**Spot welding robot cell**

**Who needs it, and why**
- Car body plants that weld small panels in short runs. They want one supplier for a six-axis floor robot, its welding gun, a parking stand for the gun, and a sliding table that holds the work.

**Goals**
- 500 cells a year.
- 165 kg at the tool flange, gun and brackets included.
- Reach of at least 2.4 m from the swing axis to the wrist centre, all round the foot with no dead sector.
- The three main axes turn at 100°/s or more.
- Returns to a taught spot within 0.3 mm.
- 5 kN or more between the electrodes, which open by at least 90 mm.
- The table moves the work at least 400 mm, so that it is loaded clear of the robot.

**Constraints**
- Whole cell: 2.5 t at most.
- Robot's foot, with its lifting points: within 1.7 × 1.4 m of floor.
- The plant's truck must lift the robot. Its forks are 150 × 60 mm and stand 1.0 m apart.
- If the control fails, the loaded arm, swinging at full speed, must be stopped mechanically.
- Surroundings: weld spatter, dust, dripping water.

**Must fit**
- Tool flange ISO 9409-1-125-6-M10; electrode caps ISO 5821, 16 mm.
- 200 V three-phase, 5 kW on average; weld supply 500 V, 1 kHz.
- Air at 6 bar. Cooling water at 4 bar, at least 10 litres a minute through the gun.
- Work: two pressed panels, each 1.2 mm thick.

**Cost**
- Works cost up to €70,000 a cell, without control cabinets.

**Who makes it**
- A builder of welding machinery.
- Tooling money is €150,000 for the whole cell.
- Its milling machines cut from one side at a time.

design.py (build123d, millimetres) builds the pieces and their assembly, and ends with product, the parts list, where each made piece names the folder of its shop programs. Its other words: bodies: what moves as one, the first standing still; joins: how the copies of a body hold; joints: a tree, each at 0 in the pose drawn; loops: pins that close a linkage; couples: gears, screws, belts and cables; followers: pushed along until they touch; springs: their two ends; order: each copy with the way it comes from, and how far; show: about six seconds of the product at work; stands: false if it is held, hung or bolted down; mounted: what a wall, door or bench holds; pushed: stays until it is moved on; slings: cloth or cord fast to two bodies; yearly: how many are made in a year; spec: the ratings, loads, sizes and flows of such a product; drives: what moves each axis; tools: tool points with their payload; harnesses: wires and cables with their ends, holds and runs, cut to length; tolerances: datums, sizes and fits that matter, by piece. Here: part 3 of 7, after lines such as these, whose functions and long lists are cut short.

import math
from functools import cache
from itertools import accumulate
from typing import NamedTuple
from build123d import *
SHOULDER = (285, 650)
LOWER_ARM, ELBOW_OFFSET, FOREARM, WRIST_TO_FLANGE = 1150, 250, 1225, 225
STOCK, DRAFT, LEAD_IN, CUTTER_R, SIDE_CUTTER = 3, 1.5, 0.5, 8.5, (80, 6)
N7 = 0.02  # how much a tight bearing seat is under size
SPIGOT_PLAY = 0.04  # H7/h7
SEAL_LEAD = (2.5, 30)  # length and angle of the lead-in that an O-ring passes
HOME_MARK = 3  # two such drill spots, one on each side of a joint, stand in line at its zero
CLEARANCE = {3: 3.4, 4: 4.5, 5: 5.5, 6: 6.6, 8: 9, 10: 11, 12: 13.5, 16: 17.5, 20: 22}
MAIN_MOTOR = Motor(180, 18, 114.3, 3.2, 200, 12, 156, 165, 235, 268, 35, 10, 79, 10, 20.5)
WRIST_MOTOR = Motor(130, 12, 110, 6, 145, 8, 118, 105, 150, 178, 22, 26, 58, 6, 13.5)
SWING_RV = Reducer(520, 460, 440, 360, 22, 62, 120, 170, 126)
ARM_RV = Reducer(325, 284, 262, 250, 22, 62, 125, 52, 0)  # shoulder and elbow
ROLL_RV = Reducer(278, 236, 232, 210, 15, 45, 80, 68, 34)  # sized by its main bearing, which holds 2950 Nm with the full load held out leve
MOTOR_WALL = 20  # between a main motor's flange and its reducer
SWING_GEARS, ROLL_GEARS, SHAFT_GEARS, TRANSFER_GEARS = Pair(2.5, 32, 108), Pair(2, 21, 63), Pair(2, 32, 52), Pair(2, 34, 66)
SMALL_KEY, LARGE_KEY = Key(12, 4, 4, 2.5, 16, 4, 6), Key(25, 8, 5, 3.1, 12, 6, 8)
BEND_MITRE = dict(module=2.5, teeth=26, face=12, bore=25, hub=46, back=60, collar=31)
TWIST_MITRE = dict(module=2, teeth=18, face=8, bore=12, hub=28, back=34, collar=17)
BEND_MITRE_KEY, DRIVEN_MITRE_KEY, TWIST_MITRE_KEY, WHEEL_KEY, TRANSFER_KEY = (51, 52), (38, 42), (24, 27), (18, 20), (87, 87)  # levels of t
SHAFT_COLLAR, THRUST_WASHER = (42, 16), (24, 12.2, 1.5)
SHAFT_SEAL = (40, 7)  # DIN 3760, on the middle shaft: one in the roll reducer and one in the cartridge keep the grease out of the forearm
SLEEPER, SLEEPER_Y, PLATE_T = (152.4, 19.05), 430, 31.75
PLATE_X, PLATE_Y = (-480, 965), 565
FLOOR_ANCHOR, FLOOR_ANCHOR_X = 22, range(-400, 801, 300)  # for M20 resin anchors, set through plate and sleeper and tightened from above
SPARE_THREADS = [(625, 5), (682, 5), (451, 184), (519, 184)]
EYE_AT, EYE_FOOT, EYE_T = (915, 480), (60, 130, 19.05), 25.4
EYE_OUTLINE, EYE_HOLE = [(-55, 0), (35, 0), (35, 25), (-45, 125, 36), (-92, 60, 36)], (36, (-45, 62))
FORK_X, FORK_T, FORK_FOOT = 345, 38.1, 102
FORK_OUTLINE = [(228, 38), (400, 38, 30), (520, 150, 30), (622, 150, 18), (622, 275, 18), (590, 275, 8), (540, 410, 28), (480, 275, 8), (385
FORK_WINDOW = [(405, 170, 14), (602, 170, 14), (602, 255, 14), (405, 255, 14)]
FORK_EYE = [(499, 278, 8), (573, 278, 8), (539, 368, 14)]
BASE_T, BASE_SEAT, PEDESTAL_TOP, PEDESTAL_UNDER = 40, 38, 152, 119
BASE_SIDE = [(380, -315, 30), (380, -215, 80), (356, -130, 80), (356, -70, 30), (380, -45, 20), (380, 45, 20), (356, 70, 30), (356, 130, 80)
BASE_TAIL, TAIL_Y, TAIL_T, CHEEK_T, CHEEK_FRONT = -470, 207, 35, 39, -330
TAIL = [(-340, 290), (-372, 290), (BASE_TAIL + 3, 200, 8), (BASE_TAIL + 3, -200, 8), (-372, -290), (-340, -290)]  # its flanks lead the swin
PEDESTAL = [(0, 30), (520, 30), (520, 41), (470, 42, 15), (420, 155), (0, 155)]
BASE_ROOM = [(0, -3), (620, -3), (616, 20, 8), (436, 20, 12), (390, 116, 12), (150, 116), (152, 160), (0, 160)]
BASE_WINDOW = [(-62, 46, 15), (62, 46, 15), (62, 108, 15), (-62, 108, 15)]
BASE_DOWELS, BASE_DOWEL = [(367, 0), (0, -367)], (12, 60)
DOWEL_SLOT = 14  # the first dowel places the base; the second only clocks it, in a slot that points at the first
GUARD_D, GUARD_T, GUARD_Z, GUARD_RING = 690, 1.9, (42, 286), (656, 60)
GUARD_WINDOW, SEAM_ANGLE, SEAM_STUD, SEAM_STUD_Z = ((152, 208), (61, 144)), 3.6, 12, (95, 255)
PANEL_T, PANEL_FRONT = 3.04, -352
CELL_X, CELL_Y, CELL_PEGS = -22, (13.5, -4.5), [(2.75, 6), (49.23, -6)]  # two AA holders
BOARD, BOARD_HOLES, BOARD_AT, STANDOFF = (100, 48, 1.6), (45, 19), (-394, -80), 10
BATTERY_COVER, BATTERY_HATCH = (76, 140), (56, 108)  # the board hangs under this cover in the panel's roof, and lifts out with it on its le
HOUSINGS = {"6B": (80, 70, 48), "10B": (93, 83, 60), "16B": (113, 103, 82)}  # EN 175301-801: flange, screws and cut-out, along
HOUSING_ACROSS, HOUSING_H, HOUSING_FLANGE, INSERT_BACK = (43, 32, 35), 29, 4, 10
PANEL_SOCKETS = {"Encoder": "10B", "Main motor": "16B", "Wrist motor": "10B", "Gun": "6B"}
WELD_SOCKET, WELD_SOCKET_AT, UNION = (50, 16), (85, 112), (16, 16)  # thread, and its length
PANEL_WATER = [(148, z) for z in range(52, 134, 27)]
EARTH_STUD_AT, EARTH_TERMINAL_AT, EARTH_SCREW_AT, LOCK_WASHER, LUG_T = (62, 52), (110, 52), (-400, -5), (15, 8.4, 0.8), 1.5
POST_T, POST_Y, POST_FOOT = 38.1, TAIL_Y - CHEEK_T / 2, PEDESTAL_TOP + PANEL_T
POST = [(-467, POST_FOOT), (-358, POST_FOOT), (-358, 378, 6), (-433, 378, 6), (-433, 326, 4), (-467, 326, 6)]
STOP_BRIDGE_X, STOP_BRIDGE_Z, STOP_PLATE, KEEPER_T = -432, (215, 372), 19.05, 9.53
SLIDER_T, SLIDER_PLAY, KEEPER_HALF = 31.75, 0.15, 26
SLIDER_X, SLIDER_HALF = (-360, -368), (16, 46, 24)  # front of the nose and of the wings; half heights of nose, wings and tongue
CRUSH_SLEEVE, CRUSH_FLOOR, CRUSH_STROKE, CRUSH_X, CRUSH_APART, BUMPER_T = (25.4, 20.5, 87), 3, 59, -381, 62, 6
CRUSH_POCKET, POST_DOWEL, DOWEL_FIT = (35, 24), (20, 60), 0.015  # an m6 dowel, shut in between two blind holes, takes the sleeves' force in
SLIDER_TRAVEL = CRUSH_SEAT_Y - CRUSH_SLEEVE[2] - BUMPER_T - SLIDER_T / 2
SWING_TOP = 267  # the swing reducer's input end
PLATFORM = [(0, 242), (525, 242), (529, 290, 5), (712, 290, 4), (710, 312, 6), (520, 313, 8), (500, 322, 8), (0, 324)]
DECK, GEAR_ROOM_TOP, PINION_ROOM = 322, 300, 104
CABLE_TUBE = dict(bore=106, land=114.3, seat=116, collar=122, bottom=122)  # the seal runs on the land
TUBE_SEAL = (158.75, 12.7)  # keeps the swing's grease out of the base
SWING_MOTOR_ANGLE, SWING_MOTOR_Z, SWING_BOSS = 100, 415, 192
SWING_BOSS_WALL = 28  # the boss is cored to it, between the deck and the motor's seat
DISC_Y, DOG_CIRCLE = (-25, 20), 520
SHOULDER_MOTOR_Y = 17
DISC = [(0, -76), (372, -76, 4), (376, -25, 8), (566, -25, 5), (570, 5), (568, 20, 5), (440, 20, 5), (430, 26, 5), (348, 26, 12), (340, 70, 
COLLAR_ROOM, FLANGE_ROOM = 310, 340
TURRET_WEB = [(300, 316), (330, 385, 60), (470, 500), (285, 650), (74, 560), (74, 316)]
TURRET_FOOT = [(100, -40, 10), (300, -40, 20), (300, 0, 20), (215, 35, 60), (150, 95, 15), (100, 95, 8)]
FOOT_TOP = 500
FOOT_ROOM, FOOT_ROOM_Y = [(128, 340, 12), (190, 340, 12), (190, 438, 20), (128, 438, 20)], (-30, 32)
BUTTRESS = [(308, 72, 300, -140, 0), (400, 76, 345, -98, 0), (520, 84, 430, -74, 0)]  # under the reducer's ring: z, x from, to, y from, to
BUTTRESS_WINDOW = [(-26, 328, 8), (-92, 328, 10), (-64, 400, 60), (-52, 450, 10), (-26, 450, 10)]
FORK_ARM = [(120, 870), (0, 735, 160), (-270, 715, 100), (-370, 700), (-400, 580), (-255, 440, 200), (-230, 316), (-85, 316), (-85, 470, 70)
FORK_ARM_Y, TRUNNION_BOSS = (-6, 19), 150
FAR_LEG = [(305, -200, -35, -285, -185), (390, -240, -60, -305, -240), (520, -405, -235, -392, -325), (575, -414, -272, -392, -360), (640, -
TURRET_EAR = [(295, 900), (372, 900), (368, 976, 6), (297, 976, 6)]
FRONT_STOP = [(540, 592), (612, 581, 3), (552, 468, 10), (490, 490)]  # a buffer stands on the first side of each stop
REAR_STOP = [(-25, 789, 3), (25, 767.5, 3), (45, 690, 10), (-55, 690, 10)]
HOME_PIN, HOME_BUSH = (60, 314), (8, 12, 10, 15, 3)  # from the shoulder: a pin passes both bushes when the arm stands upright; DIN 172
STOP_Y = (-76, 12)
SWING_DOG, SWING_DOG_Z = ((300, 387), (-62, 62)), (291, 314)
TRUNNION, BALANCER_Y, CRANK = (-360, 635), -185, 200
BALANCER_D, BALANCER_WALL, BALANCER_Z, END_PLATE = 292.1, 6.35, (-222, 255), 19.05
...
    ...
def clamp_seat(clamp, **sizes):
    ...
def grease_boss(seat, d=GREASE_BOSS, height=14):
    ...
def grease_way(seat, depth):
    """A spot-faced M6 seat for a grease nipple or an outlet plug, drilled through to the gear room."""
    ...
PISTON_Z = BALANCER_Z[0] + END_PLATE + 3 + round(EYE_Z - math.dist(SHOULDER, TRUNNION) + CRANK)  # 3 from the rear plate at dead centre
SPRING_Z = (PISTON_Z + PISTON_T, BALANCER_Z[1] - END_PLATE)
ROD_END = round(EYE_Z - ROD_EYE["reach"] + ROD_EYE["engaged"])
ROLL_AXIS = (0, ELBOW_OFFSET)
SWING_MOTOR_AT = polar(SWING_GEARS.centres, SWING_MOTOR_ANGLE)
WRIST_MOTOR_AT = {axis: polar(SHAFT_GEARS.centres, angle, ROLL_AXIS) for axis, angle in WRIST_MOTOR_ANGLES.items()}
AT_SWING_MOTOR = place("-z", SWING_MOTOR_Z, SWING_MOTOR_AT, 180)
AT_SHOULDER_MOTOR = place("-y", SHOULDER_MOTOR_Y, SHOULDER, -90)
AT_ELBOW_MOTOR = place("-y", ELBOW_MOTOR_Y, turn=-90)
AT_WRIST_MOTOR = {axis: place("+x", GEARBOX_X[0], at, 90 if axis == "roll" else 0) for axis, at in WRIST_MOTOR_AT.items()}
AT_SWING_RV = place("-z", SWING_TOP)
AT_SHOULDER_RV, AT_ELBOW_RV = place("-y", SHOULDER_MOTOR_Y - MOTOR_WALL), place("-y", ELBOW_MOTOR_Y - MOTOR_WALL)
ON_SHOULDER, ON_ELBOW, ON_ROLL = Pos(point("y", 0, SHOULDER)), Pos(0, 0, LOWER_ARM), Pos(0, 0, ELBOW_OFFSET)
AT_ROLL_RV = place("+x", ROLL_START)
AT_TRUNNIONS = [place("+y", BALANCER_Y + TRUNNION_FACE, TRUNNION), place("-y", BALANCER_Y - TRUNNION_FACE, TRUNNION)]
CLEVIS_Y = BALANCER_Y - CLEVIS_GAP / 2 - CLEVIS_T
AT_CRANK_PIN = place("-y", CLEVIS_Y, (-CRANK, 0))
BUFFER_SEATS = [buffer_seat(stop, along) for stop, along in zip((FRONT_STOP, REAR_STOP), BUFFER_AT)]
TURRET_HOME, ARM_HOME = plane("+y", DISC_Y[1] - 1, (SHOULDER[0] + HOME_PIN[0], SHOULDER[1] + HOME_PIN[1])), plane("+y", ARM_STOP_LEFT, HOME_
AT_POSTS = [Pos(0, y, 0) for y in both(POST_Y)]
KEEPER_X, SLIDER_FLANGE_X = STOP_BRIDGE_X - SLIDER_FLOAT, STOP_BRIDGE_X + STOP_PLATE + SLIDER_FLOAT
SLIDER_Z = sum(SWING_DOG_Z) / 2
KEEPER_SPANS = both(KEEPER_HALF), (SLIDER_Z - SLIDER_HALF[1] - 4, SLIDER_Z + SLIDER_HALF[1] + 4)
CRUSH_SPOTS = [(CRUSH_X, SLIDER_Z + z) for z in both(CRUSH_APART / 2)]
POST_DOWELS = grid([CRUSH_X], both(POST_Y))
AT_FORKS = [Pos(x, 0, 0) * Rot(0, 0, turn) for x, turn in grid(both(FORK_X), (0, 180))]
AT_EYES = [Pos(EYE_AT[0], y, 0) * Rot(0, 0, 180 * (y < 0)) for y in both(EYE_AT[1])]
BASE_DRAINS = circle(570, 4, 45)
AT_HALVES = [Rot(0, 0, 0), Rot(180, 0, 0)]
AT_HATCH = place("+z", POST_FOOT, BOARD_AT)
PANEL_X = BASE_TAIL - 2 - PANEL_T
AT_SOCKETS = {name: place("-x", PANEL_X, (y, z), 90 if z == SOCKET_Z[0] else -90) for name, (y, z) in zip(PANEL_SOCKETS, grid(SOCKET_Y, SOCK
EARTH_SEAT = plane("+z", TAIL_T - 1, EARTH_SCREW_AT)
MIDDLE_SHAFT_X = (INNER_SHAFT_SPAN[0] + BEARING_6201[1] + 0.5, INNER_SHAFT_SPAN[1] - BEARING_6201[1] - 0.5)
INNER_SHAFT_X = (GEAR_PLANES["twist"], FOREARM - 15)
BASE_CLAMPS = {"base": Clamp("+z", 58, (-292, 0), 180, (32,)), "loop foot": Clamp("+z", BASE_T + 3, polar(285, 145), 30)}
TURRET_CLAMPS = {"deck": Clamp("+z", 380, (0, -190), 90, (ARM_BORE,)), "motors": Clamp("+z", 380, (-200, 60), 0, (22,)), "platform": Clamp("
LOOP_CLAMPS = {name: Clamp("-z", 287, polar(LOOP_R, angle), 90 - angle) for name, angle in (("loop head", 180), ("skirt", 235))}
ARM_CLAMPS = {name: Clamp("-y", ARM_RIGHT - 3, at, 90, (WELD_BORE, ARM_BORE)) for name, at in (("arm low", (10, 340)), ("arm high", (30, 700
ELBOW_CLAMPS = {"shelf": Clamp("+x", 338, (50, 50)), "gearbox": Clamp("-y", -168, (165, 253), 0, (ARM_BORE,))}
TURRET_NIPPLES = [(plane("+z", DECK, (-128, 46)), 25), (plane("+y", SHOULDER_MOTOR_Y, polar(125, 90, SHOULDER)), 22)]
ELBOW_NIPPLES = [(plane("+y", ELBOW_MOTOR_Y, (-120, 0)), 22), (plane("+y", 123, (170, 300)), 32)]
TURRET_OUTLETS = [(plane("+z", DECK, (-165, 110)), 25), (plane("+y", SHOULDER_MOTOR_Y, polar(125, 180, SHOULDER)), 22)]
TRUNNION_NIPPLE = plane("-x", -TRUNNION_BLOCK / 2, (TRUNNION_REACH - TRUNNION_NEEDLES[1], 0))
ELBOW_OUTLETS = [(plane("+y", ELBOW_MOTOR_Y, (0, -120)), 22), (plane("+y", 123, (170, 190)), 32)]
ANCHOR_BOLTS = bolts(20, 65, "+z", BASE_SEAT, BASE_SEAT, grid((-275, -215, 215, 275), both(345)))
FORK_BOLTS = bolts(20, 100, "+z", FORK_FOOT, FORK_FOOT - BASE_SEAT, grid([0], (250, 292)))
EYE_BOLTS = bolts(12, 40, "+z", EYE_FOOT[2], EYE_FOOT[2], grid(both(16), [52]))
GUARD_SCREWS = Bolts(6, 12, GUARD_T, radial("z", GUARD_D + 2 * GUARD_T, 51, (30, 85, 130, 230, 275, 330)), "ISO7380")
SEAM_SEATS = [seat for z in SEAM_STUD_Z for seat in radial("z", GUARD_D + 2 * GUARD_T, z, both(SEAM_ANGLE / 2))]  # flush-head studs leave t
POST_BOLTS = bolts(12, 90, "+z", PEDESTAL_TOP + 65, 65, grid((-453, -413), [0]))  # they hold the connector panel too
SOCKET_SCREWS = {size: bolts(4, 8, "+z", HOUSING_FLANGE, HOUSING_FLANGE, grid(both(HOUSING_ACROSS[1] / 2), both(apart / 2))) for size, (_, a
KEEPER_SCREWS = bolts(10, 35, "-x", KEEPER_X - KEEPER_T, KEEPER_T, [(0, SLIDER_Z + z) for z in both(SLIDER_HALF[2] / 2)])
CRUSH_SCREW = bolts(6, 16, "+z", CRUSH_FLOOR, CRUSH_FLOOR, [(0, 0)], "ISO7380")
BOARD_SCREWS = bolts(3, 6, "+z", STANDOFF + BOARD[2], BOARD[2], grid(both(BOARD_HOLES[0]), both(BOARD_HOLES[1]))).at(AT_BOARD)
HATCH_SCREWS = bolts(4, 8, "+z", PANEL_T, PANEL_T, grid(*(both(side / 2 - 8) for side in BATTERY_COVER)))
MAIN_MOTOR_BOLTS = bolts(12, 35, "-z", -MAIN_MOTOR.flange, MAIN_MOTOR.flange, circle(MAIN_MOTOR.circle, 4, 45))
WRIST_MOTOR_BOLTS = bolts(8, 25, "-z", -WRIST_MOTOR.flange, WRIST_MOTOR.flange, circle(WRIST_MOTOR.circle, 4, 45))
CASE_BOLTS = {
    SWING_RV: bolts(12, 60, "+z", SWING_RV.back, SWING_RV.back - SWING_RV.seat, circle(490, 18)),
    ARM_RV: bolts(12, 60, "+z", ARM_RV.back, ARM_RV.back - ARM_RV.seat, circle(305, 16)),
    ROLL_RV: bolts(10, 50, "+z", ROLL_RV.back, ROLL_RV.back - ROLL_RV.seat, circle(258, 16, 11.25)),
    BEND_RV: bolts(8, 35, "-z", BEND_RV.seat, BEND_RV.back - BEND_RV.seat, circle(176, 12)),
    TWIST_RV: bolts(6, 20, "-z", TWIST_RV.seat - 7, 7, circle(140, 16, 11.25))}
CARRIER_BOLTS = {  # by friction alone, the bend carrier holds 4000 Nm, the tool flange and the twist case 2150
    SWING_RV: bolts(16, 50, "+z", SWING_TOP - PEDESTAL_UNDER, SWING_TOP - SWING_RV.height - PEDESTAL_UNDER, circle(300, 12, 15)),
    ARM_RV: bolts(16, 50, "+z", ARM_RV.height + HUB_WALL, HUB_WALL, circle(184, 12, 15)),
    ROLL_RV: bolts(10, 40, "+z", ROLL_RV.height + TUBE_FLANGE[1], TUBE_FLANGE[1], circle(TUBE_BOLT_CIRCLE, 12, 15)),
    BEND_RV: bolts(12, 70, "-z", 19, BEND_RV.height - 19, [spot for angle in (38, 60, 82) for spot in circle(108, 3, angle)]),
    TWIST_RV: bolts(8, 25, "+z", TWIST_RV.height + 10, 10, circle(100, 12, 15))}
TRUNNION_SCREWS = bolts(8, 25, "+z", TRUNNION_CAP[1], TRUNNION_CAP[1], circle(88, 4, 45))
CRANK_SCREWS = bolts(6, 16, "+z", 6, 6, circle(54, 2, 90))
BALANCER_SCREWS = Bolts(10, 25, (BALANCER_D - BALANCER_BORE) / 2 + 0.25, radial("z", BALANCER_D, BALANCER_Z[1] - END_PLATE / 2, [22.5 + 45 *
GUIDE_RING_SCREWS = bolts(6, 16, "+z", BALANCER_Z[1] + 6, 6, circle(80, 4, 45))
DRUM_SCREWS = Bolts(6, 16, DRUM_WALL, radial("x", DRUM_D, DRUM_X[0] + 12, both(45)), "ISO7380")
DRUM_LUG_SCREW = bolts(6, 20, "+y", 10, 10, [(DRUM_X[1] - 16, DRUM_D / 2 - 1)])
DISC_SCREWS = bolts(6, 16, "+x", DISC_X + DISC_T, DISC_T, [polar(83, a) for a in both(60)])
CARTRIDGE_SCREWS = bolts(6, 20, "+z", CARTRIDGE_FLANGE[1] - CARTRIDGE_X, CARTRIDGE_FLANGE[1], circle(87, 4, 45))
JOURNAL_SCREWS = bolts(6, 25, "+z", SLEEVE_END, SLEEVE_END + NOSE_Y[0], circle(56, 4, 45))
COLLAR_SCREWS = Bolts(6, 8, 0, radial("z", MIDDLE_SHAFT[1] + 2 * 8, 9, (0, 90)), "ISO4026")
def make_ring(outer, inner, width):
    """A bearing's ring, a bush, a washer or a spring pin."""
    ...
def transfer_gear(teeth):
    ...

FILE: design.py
@cache
def make_transfer_wheel():
    return transfer_gear(TRANSFER_GEARS.wheel)


@cache
def make_transfer_pinion():
    return transfer_gear(TRANSFER_GEARS.pinion)


@cache
def make_middle_shaft():
    length = MIDDLE_SHAFT_X[1] - MIDDLE_SHAFT_X[0]
    with BuildPart() as shaft:
        sawn("z", MIDDLE_SHAFT[1], (0, length), wall=(MIDDLE_SHAFT[1] - MIDDLE_SHAFT[2]) / 2 + 0.2, ground_from=MIDDLE_SHAFT[0])
        holes([plane("-z", 0), plane("+z", length)], MIDDLE_SHAFT[2], NEEDLES_SUNK + NEEDLES_LONG, reamed=True)
        for x in (GEAR_PLANES["bend"] + WHEEL_KEY[0], FOREARM - BEND_MITRE_KEY[0]):
            keyseat(LARGE_KEY, x - MIDDLE_SHAFT_X[0])
    return shaft.part


@cache
def make_shaft_collar():
    """With the first bend mitre it holds the middle shaft both ways on the cartridge's bearings."""
    with BuildPart() as collar:
        turned(0, [(BEND_MITRE["collar"], 2), SHAFT_COLLAR], MIDDLE_SHAFT[1] + 0.03)
        threads(radial("z", SHAFT_COLLAR[0], COLLAR_SCREWS.seats[0].origin.Z, (0, 90)), COLLAR_SCREWS.size, 10, through=True)
    return collar.part


@cache
def make_steady_bush():
    with BuildPart() as bush:
        turned(-10, [(MIDDLE_SHAFT[2] - 0.6, 10)], INNER_SHAFT[1] + 0.2)
    return bush.part


@cache
def make_inner_shaft():
    with BuildPart() as shaft:
        sawn("z", INNER_SHAFT[1], (0, INNER_SHAFT_X[1] - INNER_SHAFT_X[0]), ground_from=INNER_SHAFT[0])
        for level in (WHEEL_KEY[0], FOREARM - TWIST_MITRE_KEY[0] - INNER_SHAFT_X[0]):
            keyseat(SMALL_KEY, level)
    return shaft.part


@cache
def make_short_shaft():
    with BuildPart() as shaft:
        sawn("z", INNER_SHAFT[1], (15, SHORT_SHAFT_END), ground_from=INNER_SHAFT[0])
        for level in (TWIST_MITRE_KEY[0], TRANSFER_KEY[0]):
            keyseat(SMALL_KEY, level)
    return shaft.part


@cache
def make_shaft_cartridge():
    """Carries the middle shaft's two 6005 bearings, and its seal behind the front one."""
    start, end = BEND_MITRE["back"], CARTRIDGE_FLANGE[1] - CARTRIDGE_X
    with BuildPart() as cartridge:
        turned(start, [(60, 200), (CARTRIDGE_D - 0.04, -CARTRIDGE_X), (CARTRIDGE_FLANGE[0], end)], [(47, start + 12), (SHAFT_SEAL[0], CARTRIDGE_SEAL + SHAFT_SEAL[1]), (36, end - 12), (47 - N7, end)])
        drilled(CARTRIDGE_SCREWS)
    return cartridge.part


SLEEVE_BORE = [(28, TWIST_MITRE["back"] + 8), (25, SLEEVE_END - 8), (28, SLEEVE_END)]  # two 6001 bearings
JOURNAL_BORE = [(BEARING_6301[0], TWIST_MITRE["back"] + BEARING_6301[1]), *SLEEVE_BORE[1:]]  # a 6301 and a 6001


@cache
def make_wrist_journal():
    """Carries the first short shaft inside, and the bending body's right cheek outside."""
    with BuildPart() as journal:
        turned(TWIST_MITRE["back"], [(41.96, -NOSE_Y[0]), (JOURNAL_D, SLEEVE_END)], JOURNAL_BORE)
        drilled(JOURNAL_SCREWS)
    return journal.part


@cache
def make_cross_sleeve():
    with BuildPart() as sleeve:
        turned(TWIST_MITRE["back"], [(CROSS_SLEEVE_D, SLEEVE_END - 4), (46, SLEEVE_END)], SLEEVE_BORE)
    return sleeve.part


# ---- Floor plate and base
@cache
def make_floor_plate():
    with BuildPart() as floor:
        plate("z", rect(PLATE_X, both(PLATE_Y), 10), (-PLATE_T, 0))
        tapped(ANCHOR_BOLTS, through=PLATE_T)
        tapped(EYE_BOLTS.at(*AT_EYES), through=PLATE_T)
        threads([plane("+z", 0, spot) for spot in SPARE_THREADS], 12, PLATE_T, through=True)
        holes([plane("+z", 0, spot) for spot in grid(FLOOR_ANCHOR_X, both(SLEEPER_Y))], FLOOR_ANCHOR, PLATE_T)
        holes([plane("+z", 0, spot) for spot in BASE_DOWELS], BASE_DOWEL[0], PLATE_T, reamed=True)
    return floor.part


@cache
def make_sleeper():
    with BuildPart() as sleeper:
        sawn("x", SLEEPER, (PLATE_X[0] + 40, PLATE_X[1] - 40))
        holes([plane("+z", SLEEPER[1] / 2, (x, 0)) for x in FLOOR_ANCHOR_X], FLOOR_ANCHOR, SLEEPER[1])
    return sleeper.part


@cache
def make_eye_foot():
    with BuildPart() as foot:
        plate("z", rect(both(EYE_FOOT[0] / 2), (5 - EYE_FOOT[1] / 2, 5 + EYE_FOOT[1] / 2), 6), (0, EYE_FOOT[2]))
        drilled(EYE_BOLTS)
    return foot.part


@cache
def make_lifting_eye():
    with BuildPart() as eye:
        plate("x", EYE_OUTLINE, both(EYE_T / 2), holes=[EYE_HOLE])
    return eye.part


@cache
def make_fork_bracket():
    with BuildPart() as bracket:
        plate("x", FORK_OUTLINE, both(FORK_T / 2), [FORK_WINDOW, FORK_EYE], [(25, (405, 100))])
        drilled(FORK_BOLTS)
    return bracket.part


@cache
def base_casting():
    outline = [(*tuple(Vector(u, v).rotate(Axis.Z, 90 * k))[:2], r) for k in range(4) for u, v, r in BASE_SIDE]
    with BuildPart() as base:
        add(drafted("z", outline, -STOCK, [BASE_T], edge=4))
        add(drafted("z", TAIL, -STOCK, [TAIL_T]))
        for y in (-TAIL_Y, TAIL_Y - CHEEK_T):
            add(drafted("z", rect((BASE_TAIL - 1, CHEEK_FRONT), (y - 4, y + CHEEK_T + 4), 10), -STOCK, [PEDESTAL_TOP + STOCK]))
        spun("z", PEDESTAL)
        spun("z", [(GUARD_RING[0] - 2, 35), (GUARD_D + 2 * STOCK + 2, 35), (GUARD_D + 2 * STOCK, GUARD_RING[1]), (GUARD_RING[0], GUARD_RING[1], 4)])
        clamp_pad(BASE_CLAMPS["base"], 18)
        clamp_pad(BASE_CLAMPS["loop foot"], 6, stock=0)
        spun("z", BASE_ROOM, mode=CUT)
        slab("x", BASE_WINDOW, (-262, -150), CUT)
    return base.part


@cache
def make_base():
    with BuildPart() as base:
        add(base_casting())
        faced("-z", 0, ((BASE_TAIL - 10, 390), both(390)))
        faced("-z", PEDESTAL_UNDER, 336)
        faced("+z", PEDESTAL_TOP, 440)
        for side in (-1, 1):
            faced("+z", PEDESTAL_TOP, ((BASE_TAIL - 5, CHEEK_FRONT + 5), tuple(sorted((side * (TAIL_Y + 6), side * (TAIL_Y - CHEEK_T - 6))))))
            for x in both(FORK_X):
                faced("+z", BASE_SEAT, ((x - 32, x + 32), tuple(sorted((side * 220, side * 392)))))
        faced("+z", GUARD_Z[0], GUARD_D + 36, height=20, island=GUARD_D - 0.4)
        bored("+z", SWING_RV.carrier, PEDESTAL_TOP, SWING_TOP - SWING_RV.height)
        bored("+z", TUBE_SEAL[0], SWING_TOP - SWING_RV.height, SWING_TOP - SWING_RV.height - TUBE_SEAL[1] - 0.3)
        drilled(CARRIER_BOLTS[SWING_RV].at(AT_SWING_RV))
        drilled(ANCHOR_BOLTS, sunk=4)
        tapped(FORK_BOLTS.at(*AT_FORKS), through=BASE_SEAT)
        for screws in (GUARD_SCREWS, POST_BOLTS.at(*AT_POSTS)):
            tapped(screws)
        holes([plane("+z", PEDESTAL_TOP, spot) for spot in POST_DOWELS], POST_DOWEL[0], round(POST_DOWEL[1] / 2 - PANEL_T), blind=True, reamed=True)
        spotfaces([EARTH_SEAT], 24, 2)
        threads([EARTH_SEAT], 8, 16)
        clamp_seat(BASE_CLAMPS["base"])
        tapped(BASE_CLAMPS["loop foot"].bolts)
        holes([plane("+z", BASE_T + 0.5, spot) for spot in BASE_DRAINS], 8.5, 22)
        placing, clocking = BASE_DOWELS
        holes([plane("+z", BASE_T, placing)], BASE_DOWEL[0], BASE_T, reamed=True)
        holes([plane("+z", BASE_T, clocking)], 8.5, BASE_T + STOCK)  # the slot's pilot
        slotted(Plane(clocking, Vector(placing) - Vector(clocking), (0, 0, -1)), BASE_DOWEL[0], DOWEL_SLOT, BASE_T)
    return base.part


@cache
def make_base_guard():
    with BuildPart() as guard:
        rolled(GUARD_D, GUARD_T, (0.25, 359.75), GUARD_Z, [GUARD_WINDOW])
        drilled(GUARD_SCREWS._replace(grip=4))
        holes(SEAM_SEATS, 6, 4)
        holes(radial("z", GUARD_D + 2 * GUARD_T, GUARD_Z[1] - 8, [270]), HOME_MARK, 4)
    return guard.part


@cache
def make_seam_strip():
    with BuildPart() as strip:
        rolled(GUARD_D + 2 * GUARD_T, GUARD_T, both(SEAM_ANGLE), GUARD_Z)
        holes([seat.offset(GUARD_T) for seat in SEAM_SEATS], 7, GUARD_T + 1)
    return strip.part


@cache
def make_connector_panel():
    top, back = PEDESTAL_TOP + PANEL_T / 2, PANEL_X + PANEL_T / 2
    with BuildPart() as panel:
        folded("y", [(back, 10), (back, top, 1.5 * PANEL_T), (PANEL_FRONT, top)], PANEL_T, both(TAIL_Y))
        for name, size in PANEL_SOCKETS.items():
            cut_out(Plane(AT_SOCKETS[name]), rect(both(HOUSING_ACROSS[2] / 2), both(HOUSINGS[size][2] / 2), 3), PANEL_T)
            tapped(SOCKET_SCREWS[size].at(AT_SOCKETS[name]), through=PANEL_T)
        for d, spots in ((WELD_SOCKET[0] + 0.5, [WELD_SOCKET_AT]), (UNION[0] + 0.5, PANEL_WATER), (CLEARANCE[8], [EARTH_STUD_AT, EARTH_TERMINAL_AT])):
            holes([plane("-x", PANEL_X, spot) for spot in spots], d, PANEL_T)
        holes([mouth.offset(PANEL_T) for mouth in POST_BOLTS.at(*AT_POSTS).mouths], CLEARANCE[POST_BOLTS.size], PANEL_T)
        holes([plane("+z", POST_FOOT, spot) for spot in POST_DOWELS], CLEARANCE[POST_DOWEL[0]], PANEL_T)
        cut_out(Plane(AT_HATCH), rect(*(both(side / 2) for side in BATTERY_HATCH), 4), PANEL_T)
        tapped(HATCH_SCREWS.at(AT_HATCH), through=PANEL_T)
    return panel.part


@cache
def make_battery_cover():
    with BuildPart() as cover:
        plate("z", rect(*(both(side / 2) for side in BATTERY_COVER), 6), (0, PANEL_T))
        drilled(HATCH_SCREWS)
        threads([plane("-z", 0, spot) for spot in grid(*map(both, BOARD_HOLES[::-1]))], BOARD_SCREWS.size, PANEL_T, through=True)
    return cover.part


@cache
def make_panel_socket(size):
    """A bulkhead housing with its insert and locking lever; the flange lies on z = 0."""
    (length, _, window), (width, _, across) = HOUSINGS[size], HOUSING_ACROSS
    insert = rect(both(across / 2 - 0.5), both(window / 2 - 2), 3)
    with BuildPart() as housing:
        slab("z", rect(both(width / 2), both(length / 2), 4), (0, HOUSING_FLANGE))
        slab("z", rect(both(width / 2 - 1), both(window / 2 + 5), 4), (HOUSING_FLANGE, HOUSING_H))
        slab("z", insert, (-INSERT_BACK, 0))
        slab("y", [(width / 2 - 2, 10), (width / 2 + 6, 16, 2), (width / 2 + 6, HOUSING_H + 8, 1), (width / 2 + 2, HOUSING_H + 8, 1), (width / 2 + 2, 20), (width / 2 - 2, 17)], both(window / 2))
        slab("z", insert, (HOUSING_H - 12, HOUSING_H), CUT)
        drilled(SOCKET_SCREWS[size])
    return housing.part


@cache
def make_bulkhead(thread, length):
    """The weld socket or a hose union: its flange lies on z = 0, its thread passes the panel."""
    with BuildPart() as bulkhead:
        spun("z", [(0, -length), (thread, -length), (thread, 0), (thread + 8, 0), (thread + 8, 4), (thread - 2, 4), (thread - 2, 24), (thread - 7, 24), (thread - 7, 8), (0, 8)])
    return bulkhead.part


@cache
def make_battery_board():
    with BuildPart() as board:
        block(both(BOARD[0] / 2), both(BOARD[1] / 2), (0, BOARD[2]))
        rod("z", 3.2, (0, BOARD[2]), grid(both(BOARD_HOLES[0]), both(BOARD_HOLES[1])), CUT)
        rod("z", 2.64, (0, BOARD[2]), [(CELL_X + u, y + v) for y in CELL_Y for u, v in CELL_PEGS], CUT)
    return board.part


# ---- Swing stop
@cache
def make_stop_post(inward):
    """The sleeves' pockets open that way."""
    face, floor = [plane(inward).z_dir.Y * (POST_T / 2 - depth) for depth in (0, CRUSH_POCKET[1])]
    with BuildPart() as post:
        plate("y", POST, both(POST_T / 2))
        for spot in CRUSH_SPOTS:
            bored(inward, CRUSH_POCKET[0], face, floor, spot)
        holes([plane("-z", POST_FOOT, (CRUSH_X, 0))], POST_DOWEL[0], POST_DOWEL[1] / 2, blind=True, reamed=True)
        drilled(POST_BOLTS._replace(grip=POST_BOLTS.grip - PANEL_T), sunk=POST[2][1] - POST_BOLTS.seats[0].origin.Z, back=True)
        threads([plane(inward, floor, spot) for spot in CRUSH_SPOTS], CRUSH_SCREW.size, POST_T - CRUSH_POCKET[1], through=True)
    return post.part


def round_tongue(along, across):
    """A window that leaves the slider's tongue so much room each way."""
    return rect(both(SLIDER_T / 2 + along), [SLIDER_Z + z for z in both(SLIDER_HALF[2] + across)], 0.5)


@cache
def make_stop_bridge():
    slot = round_tongue(SLIDER_TRAVEL + CRUSH_STROKE, SLIDER_PLAY)
    with BuildPart() as bridge:
        plate("x", rect(both(POST_Y - POST_T / 2), STOP_BRIDGE_Z, 2), (STOP_BRIDGE_X, STOP_BRIDGE_X + STOP_PLATE), [slot])
    return bridge.part

@cache
def make_stop_slider():
    (tip, front), (nose, wings, tongue), face = SLIDER_X, SLIDER_HALF, SLIDER_FLANGE_X + KEEPER_T
    side = [(tip, nose, 2), (front, nose + 4, 3), (front, wings, 3), (face, wings, 2), (face, tongue, 0), (KEEPER_X, tongue, 0)]
    with BuildPart() as slider:
        plate("y", [(x, SLIDER_Z + way * z, r) for way in (1, -1) for x, z, r in side[::way]], both(SLIDER_T / 2))
        tapped(KEEPER_SCREWS)
    return slider.part


@cache
def make_slider_flange():
    """Welded round the slider's tongue; it and the keeper ride on the bridge's two faces."""
    with BuildPart() as flange:
        plate("x", rect(*KEEPER_SPANS, 3), (SLIDER_FLANGE_X, SLIDER_FLANGE_X + KEEPER_T), [round_tongue(0.3, 1.5)])
    return flange.part


@cache
def make_slider_keeper():
    with BuildPart() as keeper:
        plate("x", rect(*KEEPER_SPANS, 3), (KEEPER_X - KEEPER_T, KEEPER_X))
        drilled(KEEPER_SCREWS)
    return keeper.part


@cache
def make_crush_sleeve():
    d, bore, length = CRUSH_SLEEVE
    with BuildPart() as sleeve:
        sawn("z", d, (0, length))
        spotfaces(CRUSH_SCREW.seats, bore, length - CRUSH_FLOOR)
        drilled(CRUSH_SCREW, back=True)
    return sleeve.part


@cache
def make_stop_bumper():
    d, bore, length = CRUSH_SLEEVE
    with BuildPart() as bumper:
        turned(length - 8, [(bore + 0.3, length), (d, length + BUMPER_T)], edge=1)
    return bumper.part


# ---- Turret
@cache
def turret_casting():
    x, y = SWING_MOTOR_AT
    reducer = SHOULDER_MOTOR_Y - MOTOR_WALL
    with BuildPart() as turret:
        spun("z", PLATFORM)
        add(drafted("z", rect(*SWING_DOG, 4), SWING_DOG_Z[0], SWING_DOG_Z[1:], edge=2))
        add(drafted("z", rect((x - SWING_BOSS / 2, x + SWING_BOSS / 2), (y - SWING_BOSS / 2, y + SWING_BOSS / 2), 40), 305, [SWING_MOTOR_Z + STOCK], edge=2))
        add(drafted("z", TURRET_FOOT, 308, [FOOT_TOP]))
        add(drafted("y", TURRET_WEB, 5, (DISC_Y[0] + 2, DISC_Y[1] - 2)))
        loft([sketch("z", z, rect(row[:2], row[2:], 30)) for z, *row in BUTTRESS], ruled=True)
        slab("x", BUTTRESS_WINDOW, (0, 500), CUT)
        add(drafted("y", FORK_ARM, 5, FORK_ARM_Y))
        add(drafted("y", TURRET_EAR, 5, (DISC_Y[0] + 1, DISC_Y[1] - 1)))
        for stop in (FRONT_STOP, REAR_STOP):
            add(drafted("y", stop, STOP_Y[1], STOP_Y[:1]))
        spun("y", DISC, SHOULDER)
        slab("y", FOOT_ROOM, FOOT_ROOM_Y, CUT)
        loft([sketch("z", z, rect(row[:2], row[2:], 10)) for z, *row in FAR_LEG], ruled=True)
        for sign in (-1, 1):
            inner, outer = BALANCER_Y + sign * TRUNNION_GAP, BALANCER_Y + sign * (TRUNNION_FACE + STOCK)
            spun("y", [(0, inner), (TRUNNION_BOSS, inner, 4), (TRUNNION_BOSS + 1, inner + sign * 16), (TRUNNION_BOSS - 1, outer - sign * 8, 5), (TRUNNION_BOSS - 28, outer - sign * 7), (TRUNNION_BOSS - 30, outer), (0, outer)], TRUNNION)
        for clamp in TURRET_CLAMPS.values():
            clamp_pad(clamp, clamp.level - GEAR_ROOM_TOP - 6, stock=0)
        for clamp in LOOP_CLAMPS.values():
            clamp_pad(clamp, 6, stock=0)
        slab("z", rect(*LOOP_SLOT, 23), (GUARD_Z[1], DECK), CUT)
        rod("y", TRUNNION_SEAT - 8, (BALANCER_Y - TRUNNION_FACE - 5, BALANCER_Y + TRUNNION_FACE + 5), TRUNNION, CUT)
        boss("y", COLLAR_ROOM - 4, (72, SHOULDER_MOTOR_Y + STOCK), SHOULDER, CUT)
        boss("y", FLANGE_ROOM, (-90, DISC_Y[0] - STOCK), SHOULDER, CUT)
        boss("y", ARM_RV.pilot - 8, (DISC_Y[0] - 4, reducer - STOCK), SHOULDER, CUT)
        boss("y", MAIN_MOTOR.pilot - 8, (SHOULDER_MOTOR_Y + 4, reducer - 4), SHOULDER, CUT)
        spun("z", [(0, 240), (SWING_RV.pilot - 7, 240), (SWING_RV.pilot - 10, GEAR_ROOM_TOP, 20), (0, GEAR_ROOM_TOP)], mode=CUT)
        boss("z", CABLE_TUBE["seat"] - 8, (290, 330), mode=CUT)
        boss("z", PINION_ROOM - 4, (260, SWING_MOTOR_Z + 4), SWING_MOTOR_AT, CUT)
        half = SWING_BOSS / 2 - SWING_BOSS_WALL
        add(drafted("z", rect((x - half, x + half), (y - half, y + half), 28), DECK, [SWING_MOTOR_Z + STOCK - SWING_BOSS_WALL], edge=6), mode=CUT)
    return turret.part


DOG_HOLES = [polar(DOG_CIRCLE / 2, 15 * k - 10, SHOULDER) for k in range(12)]
PLATFORM_HOLES = [polar(318, angle) for angle in (35, 62, 76, 92, 122, 154, 195, 210, 262, 310, 325)]
PLATFORM_SCREWS = bolts(10, 16, "+z", 312.5, 0, PLATFORM_HOLES[2:6], "ISO7380")  # in the threads for the user's fittings


@cache
def make_turret():
    reducer, seat = SHOULDER_MOTOR_Y - MOTOR_WALL, SWING_TOP - SWING_RV.seat
    with BuildPart() as turret:
        add(turret_casting())
        faced("-z", seat, 550)
        bored("-z", SWING_RV.pilot, seat, SWING_TOP + 1, lead=SEAL_LEAD)
        bored("-z", CABLE_TUBE["collar"] + 2, GEAR_ROOM_TOP, GEAR_ROOM_TOP + STOCK, lead=[0.3])
        bored("-z", CABLE_TUBE["seat"], GEAR_ROOM_TOP + STOCK, DECK + 4, through=True)
        faced("+z", SWING_MOTOR_Z, tuple((c - SWING_BOSS / 2, c + SWING_BOSS / 2) for c in SWING_MOTOR_AT))
        bored("+z", MAIN_MOTOR.pilot, SWING_MOTOR_Z, SWING_MOTOR_Z - 8, SWING_MOTOR_AT)
        faced("-y", DISC_Y[0], FLANGE_ROOM - 8, SHOULDER)
        bored("-y", ARM_RV.pilot, DISC_Y[0], reducer + 0.5, SHOULDER, lead=SEAL_LEAD)
        bored("-y", MAIN_MOTOR.pilot, reducer + 0.5, SHOULDER_MOTOR_Y, SHOULDER, through=True)  # in one set-up with the reducer's seat
        faced("+y", SHOULDER_MOTOR_Y, 276, SHOULDER)
        lead_in("+y", MAIN_MOTOR.pilot, SHOULDER_MOTOR_Y, SHOULDER)
        for way, sign in (("+y", 1), ("-y", -1)):
            faced(way, BALANCER_Y + sign * TRUNNION_FACE, TRUNNION_BOSS - 20, TRUNNION)
            bored(way, TRUNNION_SEAT, BALANCER_Y + sign * TRUNNION_FACE, BALANCER_Y + sign * (TRUNNION_GAP - STOCK), TRUNNION, through=True)
        tapped(CASE_BOLTS[SWING_RV].at(AT_SWING_RV))
        tapped(CASE_BOLTS[ARM_RV].at(ON_SHOULDER * AT_SHOULDER_RV))
        tapped(MAIN_MOTOR_BOLTS.at(AT_SWING_MOTOR))
        tapped(MAIN_MOTOR_BOLTS.at(AT_SHOULDER_MOTOR), through=MOTOR_WALL)
        tapped(TRUNNION_SCREWS.at(*AT_TRUNNIONS))
        threads([plane("+y", DISC_Y[1], spot) for spot in DOG_HOLES], 16, 24)  # for limit switch dogs
        holes([plane("+y", DISC_Y[1], spot) for spot in DOG_HOLES], 8.5, DISC_Y[1] - STOP_Y[0])
        holes([plane("+z", 313, spot) for spot in PLATFORM_HOLES], 8.5, 24)
        tapped(PLATFORM_SCREWS, through=23)
        threads(BUFFER_SEATS, 8, 17)
        holes([TURRET_HOME], HOME_BUSH[1], DISC_Y[1] - DISC_Y[0], reamed=True)
        home_mark(*radial("z", 711, 298, [270]))
        for clamp in (TURRET_CLAMPS | LOOP_CLAMPS).values():
            tapped(clamp.bolts)
        for way in TURRET_NIPPLES + TURRET_OUTLETS:
            grease_way(*way)
    return turret.part


@cache
def make_cable_tube():
    bore, land, seat, collar, bottom = CABLE_TUBE.values()
    with BuildPart() as tube:
        turned(bottom, [(land - 3, land, bottom + 6), (land, GEAR_ROOM_TOP - 2), (collar, GEAR_ROOM_TOP + STOCK), (seat + 0.09, DECK + 4)], bore)  # the cone leads the seal's lip on
    return tube.part


# ---- Balancer
@cache
def make_balancer_tube():
    span = (BALANCER_Z[0], BALANCER_Z[1] + 4)
    with BuildPart() as tube:
        sawn("z", BALANCER_D, span, wall=BALANCER_WALL)
        rod("z", BALANCER_BORE, span, mode=CUT)
        drilled(BALANCER_SCREWS)
    return tube.part


@cache
def make_balancer_rear_plate():
    with BuildPart() as rear:
        plate("z", BALANCER_BORE - 0.3, (BALANCER_Z[0], BALANCER_Z[0] + END_PLATE), holes=[(VENT_D, (0, 0))])
        threads([plane("-z", BALANCER_Z[0], spot) for spot in circle(160, 2, 90)], 16, END_PLATE, through=True)  # jacking screws here free the crank pin of the springs' pull
    return rear.part


@cache
def make_balancer_front_plate():
    with BuildPart() as front:
        plate("z", BALANCER_BORE - 1, (SPRING_Z[1], BALANCER_Z[1]), holes=[(ROD_D + 10.4, (0, 0))])
        tapped(BALANCER_SCREWS)
        tapped(GUIDE_RING_SCREWS, through=END_PLATE)
    return front.part


@cache
def make_trunnion_block():
    half = TRUNNION_BLOCK / 2
    rim = math.sqrt((BALANCER_D / 2) ** 2 - half ** 2)
    with BuildPart() as saddle:
        plate("z", [(-half, rim), (0, (BALANCER_D / 2) ** 2 / rim, BALANCER_D / 2), (half, rim), (half, TRUNNION_REACH + STOCK), (-half, TRUNNION_REACH + STOCK)], both(half))
        faced("+y", TRUNNION_REACH, (both(half + 6), both(half + 6)))
        bored("+y", TRUNNION_NEEDLES[0], TRUNNION_REACH, TRUNNION_REACH - TRUNNION_NEEDLES[1] - 3)
        threads([TRUNNION_NIPPLE], 6, 7)
        holes([TRUNNION_NIPPLE], 5, 16)
    return saddle.part


@cache
def make_balancer_lug():
    radius = BALANCER_D / 2
    with BuildPart() as lug:
        plate("y", [(radius, -25), (radius + 50, -25, 14), (radius + 50, 10, 14), (radius, 85)], both(12.7 / 2), holes=[(18, (radius + 28, -2))])
    return lug.part


@cache
def make_vent_plug():
    with BuildPart() as plug:
        spun("z", [(3, -3), (VENT_D + 8, -3, 2), (VENT_D + 8, 0), (VENT_D + 0.3, 0), (VENT_D + 0.3, 10), (VENT_D - 2, 12), (VENT_D - 3, 0), (3, 0)])
    return plug.part


@cache
def make_balancer_piston():
    """Welded to its rod from both sides; 34 kN bend it with 50 MPa. Its band runs in the tube."""
    land = (PISTON_T - GUIDE_BAND[2] - 0.2) / 2
    with BuildPart() as piston:
        turned(0, [(PISTON_D, land), (GUIDE_BAND[1], PISTON_T - land), (PISTON_D, PISTON_T)], ROD_D + 0.1)
        holes([plane("+z", PISTON_T, spot) for spot in circle(100, 2)], 24, PISTON_T)  # the air passes here
    return piston.part


@cache
def make_guide_band():
    """One of its two halves."""
    outer, _, width = GUIDE_BAND
    with BuildPart() as band:
        add(make_ring(*GUIDE_BAND))
        block(both(outer), (2, outer), (0, width), KEEP)
    return band.part


@cache
def make_balancer_rod():
    length = ROD_END - PISTON_Z
    with BuildPart() as tube:
        sawn("z", ROD_D, (ROD_SUNK, length), wall=(ROD_D - ROD_BORE) / 2, ground_from=50.8)
        threads([plane("+z", length)], ROD_EYE["thread"], ROD_EYE["engaged"] + 5, pitch=ROD_EYE["pitch"])
    return tube.part


@cache
def make_rod_eye():
    with BuildPart() as eye:
        rod("y", ROD_EYE["head"], both(ROD_EYE["width"] / 2 - 0.5))
        spun("z", [(0, -ROD_EYE["reach"]), (ROD_EYE["thread"], -ROD_EYE["reach"]), (ROD_EYE["thread"], -78), (24, -70), (24, -30), (0, -30)])
        slab("y", [(-17, -76), (17, -76), (28, -28), (-28, -28)], both(ROD_EYE["width"] / 2 - 1))
        rod("y", ROD_EYE["ball"] + 0.06, both(ROD_EYE["width"]), mode=CUT)
    return eye.part


@cache
def make_guide_ring():
    with BuildPart() as guide:
        turned(SPRING_Z[1], [(ROD_D + 10, BALANCER_Z[1]), (95, BALANCER_Z[1] + GUIDE_RING_SCREWS.grip)], ROD_D + 0.1)
        drilled(GUIDE_RING_SCREWS)
    return guide.part


def make_spring(coil):
    return make_ring(coil["outer"], coil["outer"] - 2 * coil["wire"], SPRING_Z[1] - SPRING_Z[0])


@cache
def make_trunnion_pin():
    """Its shoulder, and not the casting, keeps the balancer in the middle."""
    face = TRUNNION_REACH - TRUNNION_FACE
    with BuildPart() as pin:
        turned(face - TRUNNION_NEEDLES[1] - 1, [(TRUNNION_D, face + TRUNNION_WASHER[2] + 0.3), (TRUNNION_SEAT - SPIGOT_PLAY, 0), TRUNNION_CAP, (66, 60, TRUNNION_CAP[1] + 8)])
        drilled(TRUNNION_SCREWS)
    return pin.part


@cache
def make_crank_pin():
    with BuildPart() as pin:
        turned(-CLEVIS_GAP - 2 * CLEVIS_T, [(ROD_EYE["bore"] - 0.04, 0), (68, CRANK_SCREWS.grip)], edge=1)
        drilled(CRANK_SCREWS)
    return pin.part


# ---- Lower arm
HUBS = [((0, 0), HUB_LEFT, SHOULDER_MOTOR_Y - MOTOR_WALL - ARM_RV.height), ((0, LOWER_ARM), ARM_TOP_LEFT + 1, ELBOW_MOTOR_Y - MOTOR_WALL - ARM_RV.height)]  # axis, rim, carrier's face
HUB_HOLES = circle(HUB_HOLE_CIRCLE, 4, 45)


def arm_step(wall):
    """The step and the scoop that the arm leaves free for the elbow housing; the core follows them a wall further in."""
    slab("x", [(ARM_LEFT + 10 - wall, ARM_STEP[0] - 12 - wall), (ARM_TOP_LEFT - wall, ARM_STEP[1] - wall, 30), (ARM_TOP_LEFT - wall, LOWER_ARM + 10), (ARM_LEFT + 10, LOWER_ARM + 10)], both(200), CUT)
    add(drafted("y", beside(ARM_SCOOP, -wall), ARM_LEFT + 1, [ARM_LEFT - SCOOP_DEPTH - wall]), mode=CUT)


@cache
def lower_arm_room():
    with BuildPart(mode=Mode.PRIVATE) as room:
        add(drafted("y", ARM_ROOM, ARM_PARTING, (ARM_RIGHT + ARM_WALL, ARM_LEFT - ARM_WALL), edge=8))
        arm_step(ARM_WALL)
        add(drafted("y", ARM_STOP_ROOM, ARM_LEFT - 24, [ARM_STOP_LEFT - 22]))
    return room.part


@cache
def lower_arm_casting():
    with BuildPart() as arm:
        add(drafted("y", ARM_OUTLINE, ARM_PARTING, (ARM_RIGHT, ARM_LEFT), edge=ARM_EDGE))
        arm_step(0)
        add(drafted("y", ARM_STOP, ARM_LEFT - 12, [ARM_STOP_LEFT]))
        boss("y", ARM_BOSS, (ARM_RIGHT + 6, ARM_BOSS_END - STOCK), ARM_BOSS_AT)
        for at, rim, _ in HUBS:
            spun("y", [(0, ARM_RIGHT - 2), (HUB_D - 1, ARM_RIGHT - 2, 14), (HUB_D + 2, ARM_PARTING), (HUB_D + 2 - (rim - ARM_PARTING) / 20, rim, 5), (0, rim)], at)
        for side, outside in ((-1, CLEVIS_T + STOCK), (1, CLEVIS_T)):
            face = BALANCER_Y + side * CLEVIS_GAP / 2
            add(drafted("y", CLEVIS, face + side * CLEVIS_RELIEF, [face + side * outside]))
            boss("y", CLEVIS_BOSS, (face + side * (CLEVIS_RELIEF + 1), face - side * STOCK), (-CRANK, 0))
        for clamp in ARM_CLAMPS.values():
            clamp_pad(clamp, 8)
        add(lower_arm_room(), mode=CUT)
        for at, rim, face in HUBS:
            boss("y", NOSE_ROOM, (rim + 1, face + SPIGOT + STOCK), at, CUT)
            boss("y", ARM_RV.carrier - 8, (face + 10, face + STOCK), at, CUT)
            boss("y", HUB_POCKET, (ARM_RIGHT - 3, face - HUB_WALL - 2), at, CUT)
            boss("y", HUB_RELIEF, (face + 5, face - 7), at, CUT)
            boss("y", 90, (face - HUB_WALL - 4, face + 5), at, CUT)
        rod("y", CORE_HOLE, (ARM_RIGHT - 1, ARM_PARTING), CORE_HOLES_RIGHT, CUT)
        rod("y", CORE_HOLE, (ARM_PARTING, ARM_LEFT + 1), CORE_HOLE_LEFT, CUT)
    return arm.part


@cache
def make_lower_arm():
    with BuildPart() as arm:
        add(lower_arm_casting())
        for at, _, face in HUBS:
            faced("+y", face + SPIGOT, NOSE_ROOM - 4, at)
            bored("+y", ARM_RV.carrier, face + SPIGOT, face, at)
            holes([plane("+y", face - 7, (at[0] + u, at[1] + v)) for u, v in HUB_HOLES], 8.5, HUB_WALL - 5)
        drilled(CARRIER_BOLTS[ARM_RV].at(AT_SHOULDER_RV, ON_ELBOW * AT_ELBOW_RV), sunk=3)
        faced("-y", ARM_CLAMPS["arm low"].level - 1, 50, ARM_CLAMPS["arm low"].at, height=ARM_RIGHT - ARM_BOSS_END)  # the sprue's stub, which is a foot in the first set-up
        faced("-y", ARM_BOSS_END, ARM_BOSS + 8, ARM_BOSS_AT)
        faced("-y", CLEVIS_Y, 74, (-CRANK, 0))
        bored("-y", ROD_EYE["bore"], CLEVIS_Y, CLEVIS_Y + 2 * CLEVIS_T + CLEVIS_GAP, (-CRANK, 0), through=True)
        faced_between("-y", (CLEVIS_Y + CLEVIS_T, CLEVIS_Y + CLEVIS_T + CLEVIS_GAP), CLEVIS_BOSS + 4, (-CRANK, 0))
        tapped(CRANK_SCREWS.at(AT_CRANK_PIN))
        holes([ARM_HOME], HOME_BUSH[1], HOME_BUSH[2], blind=True, reamed=True)
        home_mark(plane("+z", LOWER_ARM + HUB_D / 2, (0, ARM_TOP_LEFT - 10)))
        for clamp in ARM_CLAMPS.values():
            clamp_seat(clamp)
    return arm.part


# ---- Elbow housing and drum
@cache
def elbow_housing_room():
    with BuildPart(mode=Mode.PRIVATE) as room:
        slab("x", GEARBOX_ROOM, GEARBOX_ROOM_X)
        fillet(room.edges().filter_by(Plane.YZ), 5)
        slab("x", GEARBOX_SUMP, (GEARBOX_ROOM_X[0] + 6, GEARBOX_ROOM_X[1] - 15))
        rod("x", ROLL_RV.pilot - 14, (GEARBOX_ROOM_X[1] - 10, ROLL_START + ROLL_RV.seat + 4), ROLL_AXIS)
        rod("x", WRIST_MOTOR.pilot - 14, (GEARBOX_X[0] - 4, GEARBOX_ROOM_X[0] + 10), list(WRIST_MOTOR_AT.values()))
    return room.part

@cache
def elbow_housing_casting():
    reducer = ELBOW_MOTOR_Y - MOTOR_WALL
    with BuildPart() as housing:
        spun("y", [(0, RING_Y[0] + 2), (RING_D - 10, RING_Y[0] + 2), (RING_D - 8, RING_Y[1] - DOG_RING_T), (DOG_RING_D - 34, RING_Y[1] - DOG_RING_T, 6), (DOG_RING_D - 30, RING_Y[0] + 2, 3), (DOG_RING_D, RING_Y[0] + 2, 6),
                   (DOG_RING_D - 4, RING_Y[1], 8), (0, RING_Y[1])])
        slab("y", [(-260, -40), (-150, 20), (100, 130), (260, 130), (260, 260), (-260, 260)], (RING_Y[0], 0), CUT)  # room for the roll motor
        spun("y", [(0, RING_Y[0]), (RING_D, RING_Y[0], 3), (RING_D - 4, RING_Y[1] + 5, 8), (276, RING_Y[1] + 7), (272, ELBOW_MOTOR_Y + STOCK), (0, ELBOW_MOTOR_Y + STOCK)])
        with BuildPart():
            add(drafted("x", GEARBOX, GEARBOX_X[0] - STOCK, GEARBOX_X[1:], edge=10))
            slab("x", PAD_RELIEF, (100, GEARBOX_X[0] + 1), CUT)
        spun("x", [(0, 190), (250, 190), (NOSE_D + 8, 222, 6), (NOSE_D + 6, ROLL_START + ROLL_RV.seat + STOCK), (0, ROLL_START + ROLL_RV.seat + STOCK)], ROLL_AXIS)
        with BuildPart():
            slab("z", FRONT_WALL, both(150))
            slab("x", FRONT_WALL_SIDE, (100, 220), KEEP)
        slab("y", SHELF, SHELF_Y)
        with BuildPart():
            slab("x", NECK_CHEEK_SIDE, (-80, 240))
            slab("y", NECK_CHEEK, (RING_Y[0], 0), KEEP)
            block((-80, GEARBOX_X[0]), (NECK_WEB_Y[0], 0), (RING_D / 2, 340), CUT)  # room for the roll motor
        slab("y", NECK_WEB, NECK_WEB_Y)
        slab("z", NECK_ROOF, NECK_ROOF_Z)
        slab("z", NECK_FLOOR, NECK_FLOOR_Z)
        slab("z", NECK_GUSSET, (92, 128))
        for seat, _ in (ELBOW_NIPPLES[1], ELBOW_OUTLETS[1]):
            grease_boss(seat)
        for clamp in ELBOW_CLAMPS.values():
            clamp_pad(clamp, 14)
        add(elbow_housing_room(), mode=CUT)
        slab("y", NECK_POCKET, NECK_POCKET_Y, CUT)
        boss("y", FLANGE_ROOM, (RING_Y[0] - 1, reducer - ARM_RV.seat - STOCK), mode=CUT)
        boss("y", ARM_RV.pilot - 8, (reducer - ARM_RV.seat - 4, reducer - STOCK), mode=CUT)
        boss("y", MAIN_MOTOR.pilot - 8, (reducer - 4, ELBOW_MOTOR_Y + 4), mode=CUT)
    return housing.part


ELBOW_DOG_HOLES = [polar(DOG_RING_D / 2 - 30, angle) for angle in range(205, 310, 24)]


@cache
def make_elbow_housing():
    reducer, nose = ELBOW_MOTOR_Y - MOTOR_WALL, ROLL_START + ROLL_RV.seat
    with BuildPart() as housing:
        add(elbow_housing_casting())
        faced("-y", reducer - ARM_RV.seat, FLANGE_ROOM - 8)
        bored("-y", ARM_RV.pilot, reducer - ARM_RV.seat, reducer + 0.5, lead=SEAL_LEAD)
        bored("-y", MAIN_MOTOR.pilot, reducer + 0.5, ELBOW_MOTOR_Y, through=True)  # in one set-up with the reducer's seat
        faced("+y", ELBOW_MOTOR_Y, (both(MAIN_MOTOR.square / 2 + 1), both(MAIN_MOTOR.square / 2 + 1)))
        lead_in("+y", MAIN_MOTOR.pilot, ELBOW_MOTOR_Y)
        faced("+x", nose, NOSE_D + 12, ROLL_AXIS)
        faced("+x", DRUM_X[0], NOSE_D + 34, ROLL_AXIS, height=nose - DRUM_X[0], island=NOSE_D)
        bored("+x", ROLL_RV.pilot, nose, ROLL_START - 1, ROLL_AXIS, lead=SEAL_LEAD)
        for pad in (((-151, 215), (185, 394)), ((-37, 215), (106, 200))):
            faced("-x", GEARBOX_X[0], pad, height=STOCK)
        for at in WRIST_MOTOR_AT.values():
            bored("-x", WRIST_MOTOR.pilot, GEARBOX_X[0], GEARBOX_X[0] + 8, at)
        tapped(CASE_BOLTS[ARM_RV].at(AT_ELBOW_RV))
        tapped(CASE_BOLTS[ROLL_RV].at(ON_ROLL * AT_ROLL_RV))
        tapped(MAIN_MOTOR_BOLTS.at(AT_ELBOW_MOTOR), through=MOTOR_WALL)
        tapped(WRIST_MOTOR_BOLTS.at(*AT_WRIST_MOTOR.values()))
        tapped(DRUM_SCREWS.at(*AT_HALVES).at(ON_ROLL))
        threads([plane("+y", RING_Y[1], spot) for spot in ELBOW_DOG_HOLES], 12, DOG_RING_T, through=True)  # for limit switch dogs
        home_mark(plane("-y", RING_Y[0], (0, RING_D / 2 - 7)))
        for clamp in ELBOW_CLAMPS.values():
            clamp_seat(clamp)
        for way in ELBOW_NIPPLES + ELBOW_OUTLETS:
            grease_way(*way)
    return housing.part


@cache
def drum_half_casting():
    (rear, front), inner = DRUM_X, DRUM_D - 2 * DRUM_WALL
    x, z = DRUM_LUG_SCREW.seats[0].origin.X, DRUM_LUG_SCREW.seats[0].origin.Z
    with BuildPart() as half:
        spun("x", [(0, rear), (DRUM_D, rear), (DRUM_D, DRUM_BEAD - 4), (DRUM_D + 4, DRUM_BEAD, 4), (DRUM_D, DRUM_BEAD + 4), (DRUM_D, DRUM_CONE, 20), (DRUM_MOUTH + 20, front, 5), (0, front)])
        for level in both(z):
            add(drafted("y", rect((x - 14, x + 14), (level - 14, level + 14), 7), -STOCK, [11]))
        spun("x", [(0, rear), (inner, rear), (inner, DRUM_CONE - 2, 15), (DRUM_MOUTH + 13, front - DRUM_WALL - 1, 3), (DRUM_MOUTH, front - DRUM_WALL), (DRUM_MOUTH, front), (0, front)], mode=CUT)
        block((rear, front), (-DRUM_D, -STOCK), both(DRUM_D), CUT)
        add(Rot(DRUM_WINDOW_ANGLE, 0, 0) * drafted("y", rect(*DRUM_WINDOW, 20), DRUM_D / 2 + 5, [DRUM_D / 2 - 25]), mode=CUT)
    return half.part


@cache
def make_drum_half():
    with BuildPart() as half:
        add(drum_half_casting())
        for span in ((-167, -113), (113, 167)):
            faced("-y", 0, ((DRUM_X[0] - 8, DRUM_X[1] + 8), span))
        drilled(DRUM_SCREWS._replace(grip=DRUM_WALL + 1))
        holes([plane("+y", DRUM_D / 2, (DRUM_TIE + x, 0)) for x in both(12)], 12, DRUM_WALL + 1)  # for the harness's tie
        drilled(DRUM_LUG_SCREW, sunk=3)
        tapped(DRUM_LUG_SCREW.at(AT_HALVES[1]), through=11)
        home_mark(plane("+x", DRUM_X[1], (DRUM_MOUTH / 2 + 5, 0)))
    return half.part


def drum_disc(notch):
    outer, inner = DISC_D / 2, TUBE_D / 2 + 2
    rim = [(0.5, -outer), (outer + 0.5, -outer, outer), (outer + 0.5, outer, outer), (0.5, outer)]
    if notch:
        bore = [(0.5, inner), (40, inner - 4, 50), (inner - 2, 26), (outer - 4, 24, 16), (outer - 4, -24, 16), (inner - 2, -26), (40, 4 - inner, 50), (0.5, -inner)]
    else:
        bore = [(0.5, inner), (inner + 0.5, inner, inner), (inner + 0.5, -inner, inner), (0.5, -inner)]
    with BuildPart() as disc:
        plate("x", rim + bore, (DISC_X, DISC_X + DISC_T))
        drilled(DISC_SCREWS)
        if not notch:
            holes([plane("+x", DISC_X + DISC_T, (outer - 7, 0))], HOME_MARK, DISC_T)
    return disc.part


@cache
def make_drum_disc():
    return drum_disc(notch=False)


@cache
def make_notched_drum_disc():
    """The half through which the welding harness leaves the drum."""
    return drum_disc(notch=True)


# ---- Forearm and wrist
TUBE_X = (ROLL_START + ROLL_RV.height, FOREARM + WRIST_FACE)


@cache
def forearm_tube_room():
    start, end = TUBE_WAIST_X
    waist = [(TUBE_BORE, start - 30, 20), (TUBE_WAIST, start, 20), (TUBE_WAIST, end, 20), (TUBE_BORE, end + 30, 20)]
    with BuildPart(mode=Mode.PRIVATE) as room:
        spun("x", [(0, TUBE_X[0] - 10), (TUBE_BORE, TUBE_X[0] - 10), *waist, (TUBE_BORE, TUBE_SWELL_X, 20), (TUBE_SWELL - 30, TUBE_SWELL_X + 25, 10),
                   (TUBE_SWELL - 30, TUBE_X[1] - 55, 10), (TUBE_BORE, TUBE_X[1] - 32, 10), (TUBE_BORE, TUBE_X[1] + 5), (0, TUBE_X[1] + 5)])
    return room.part
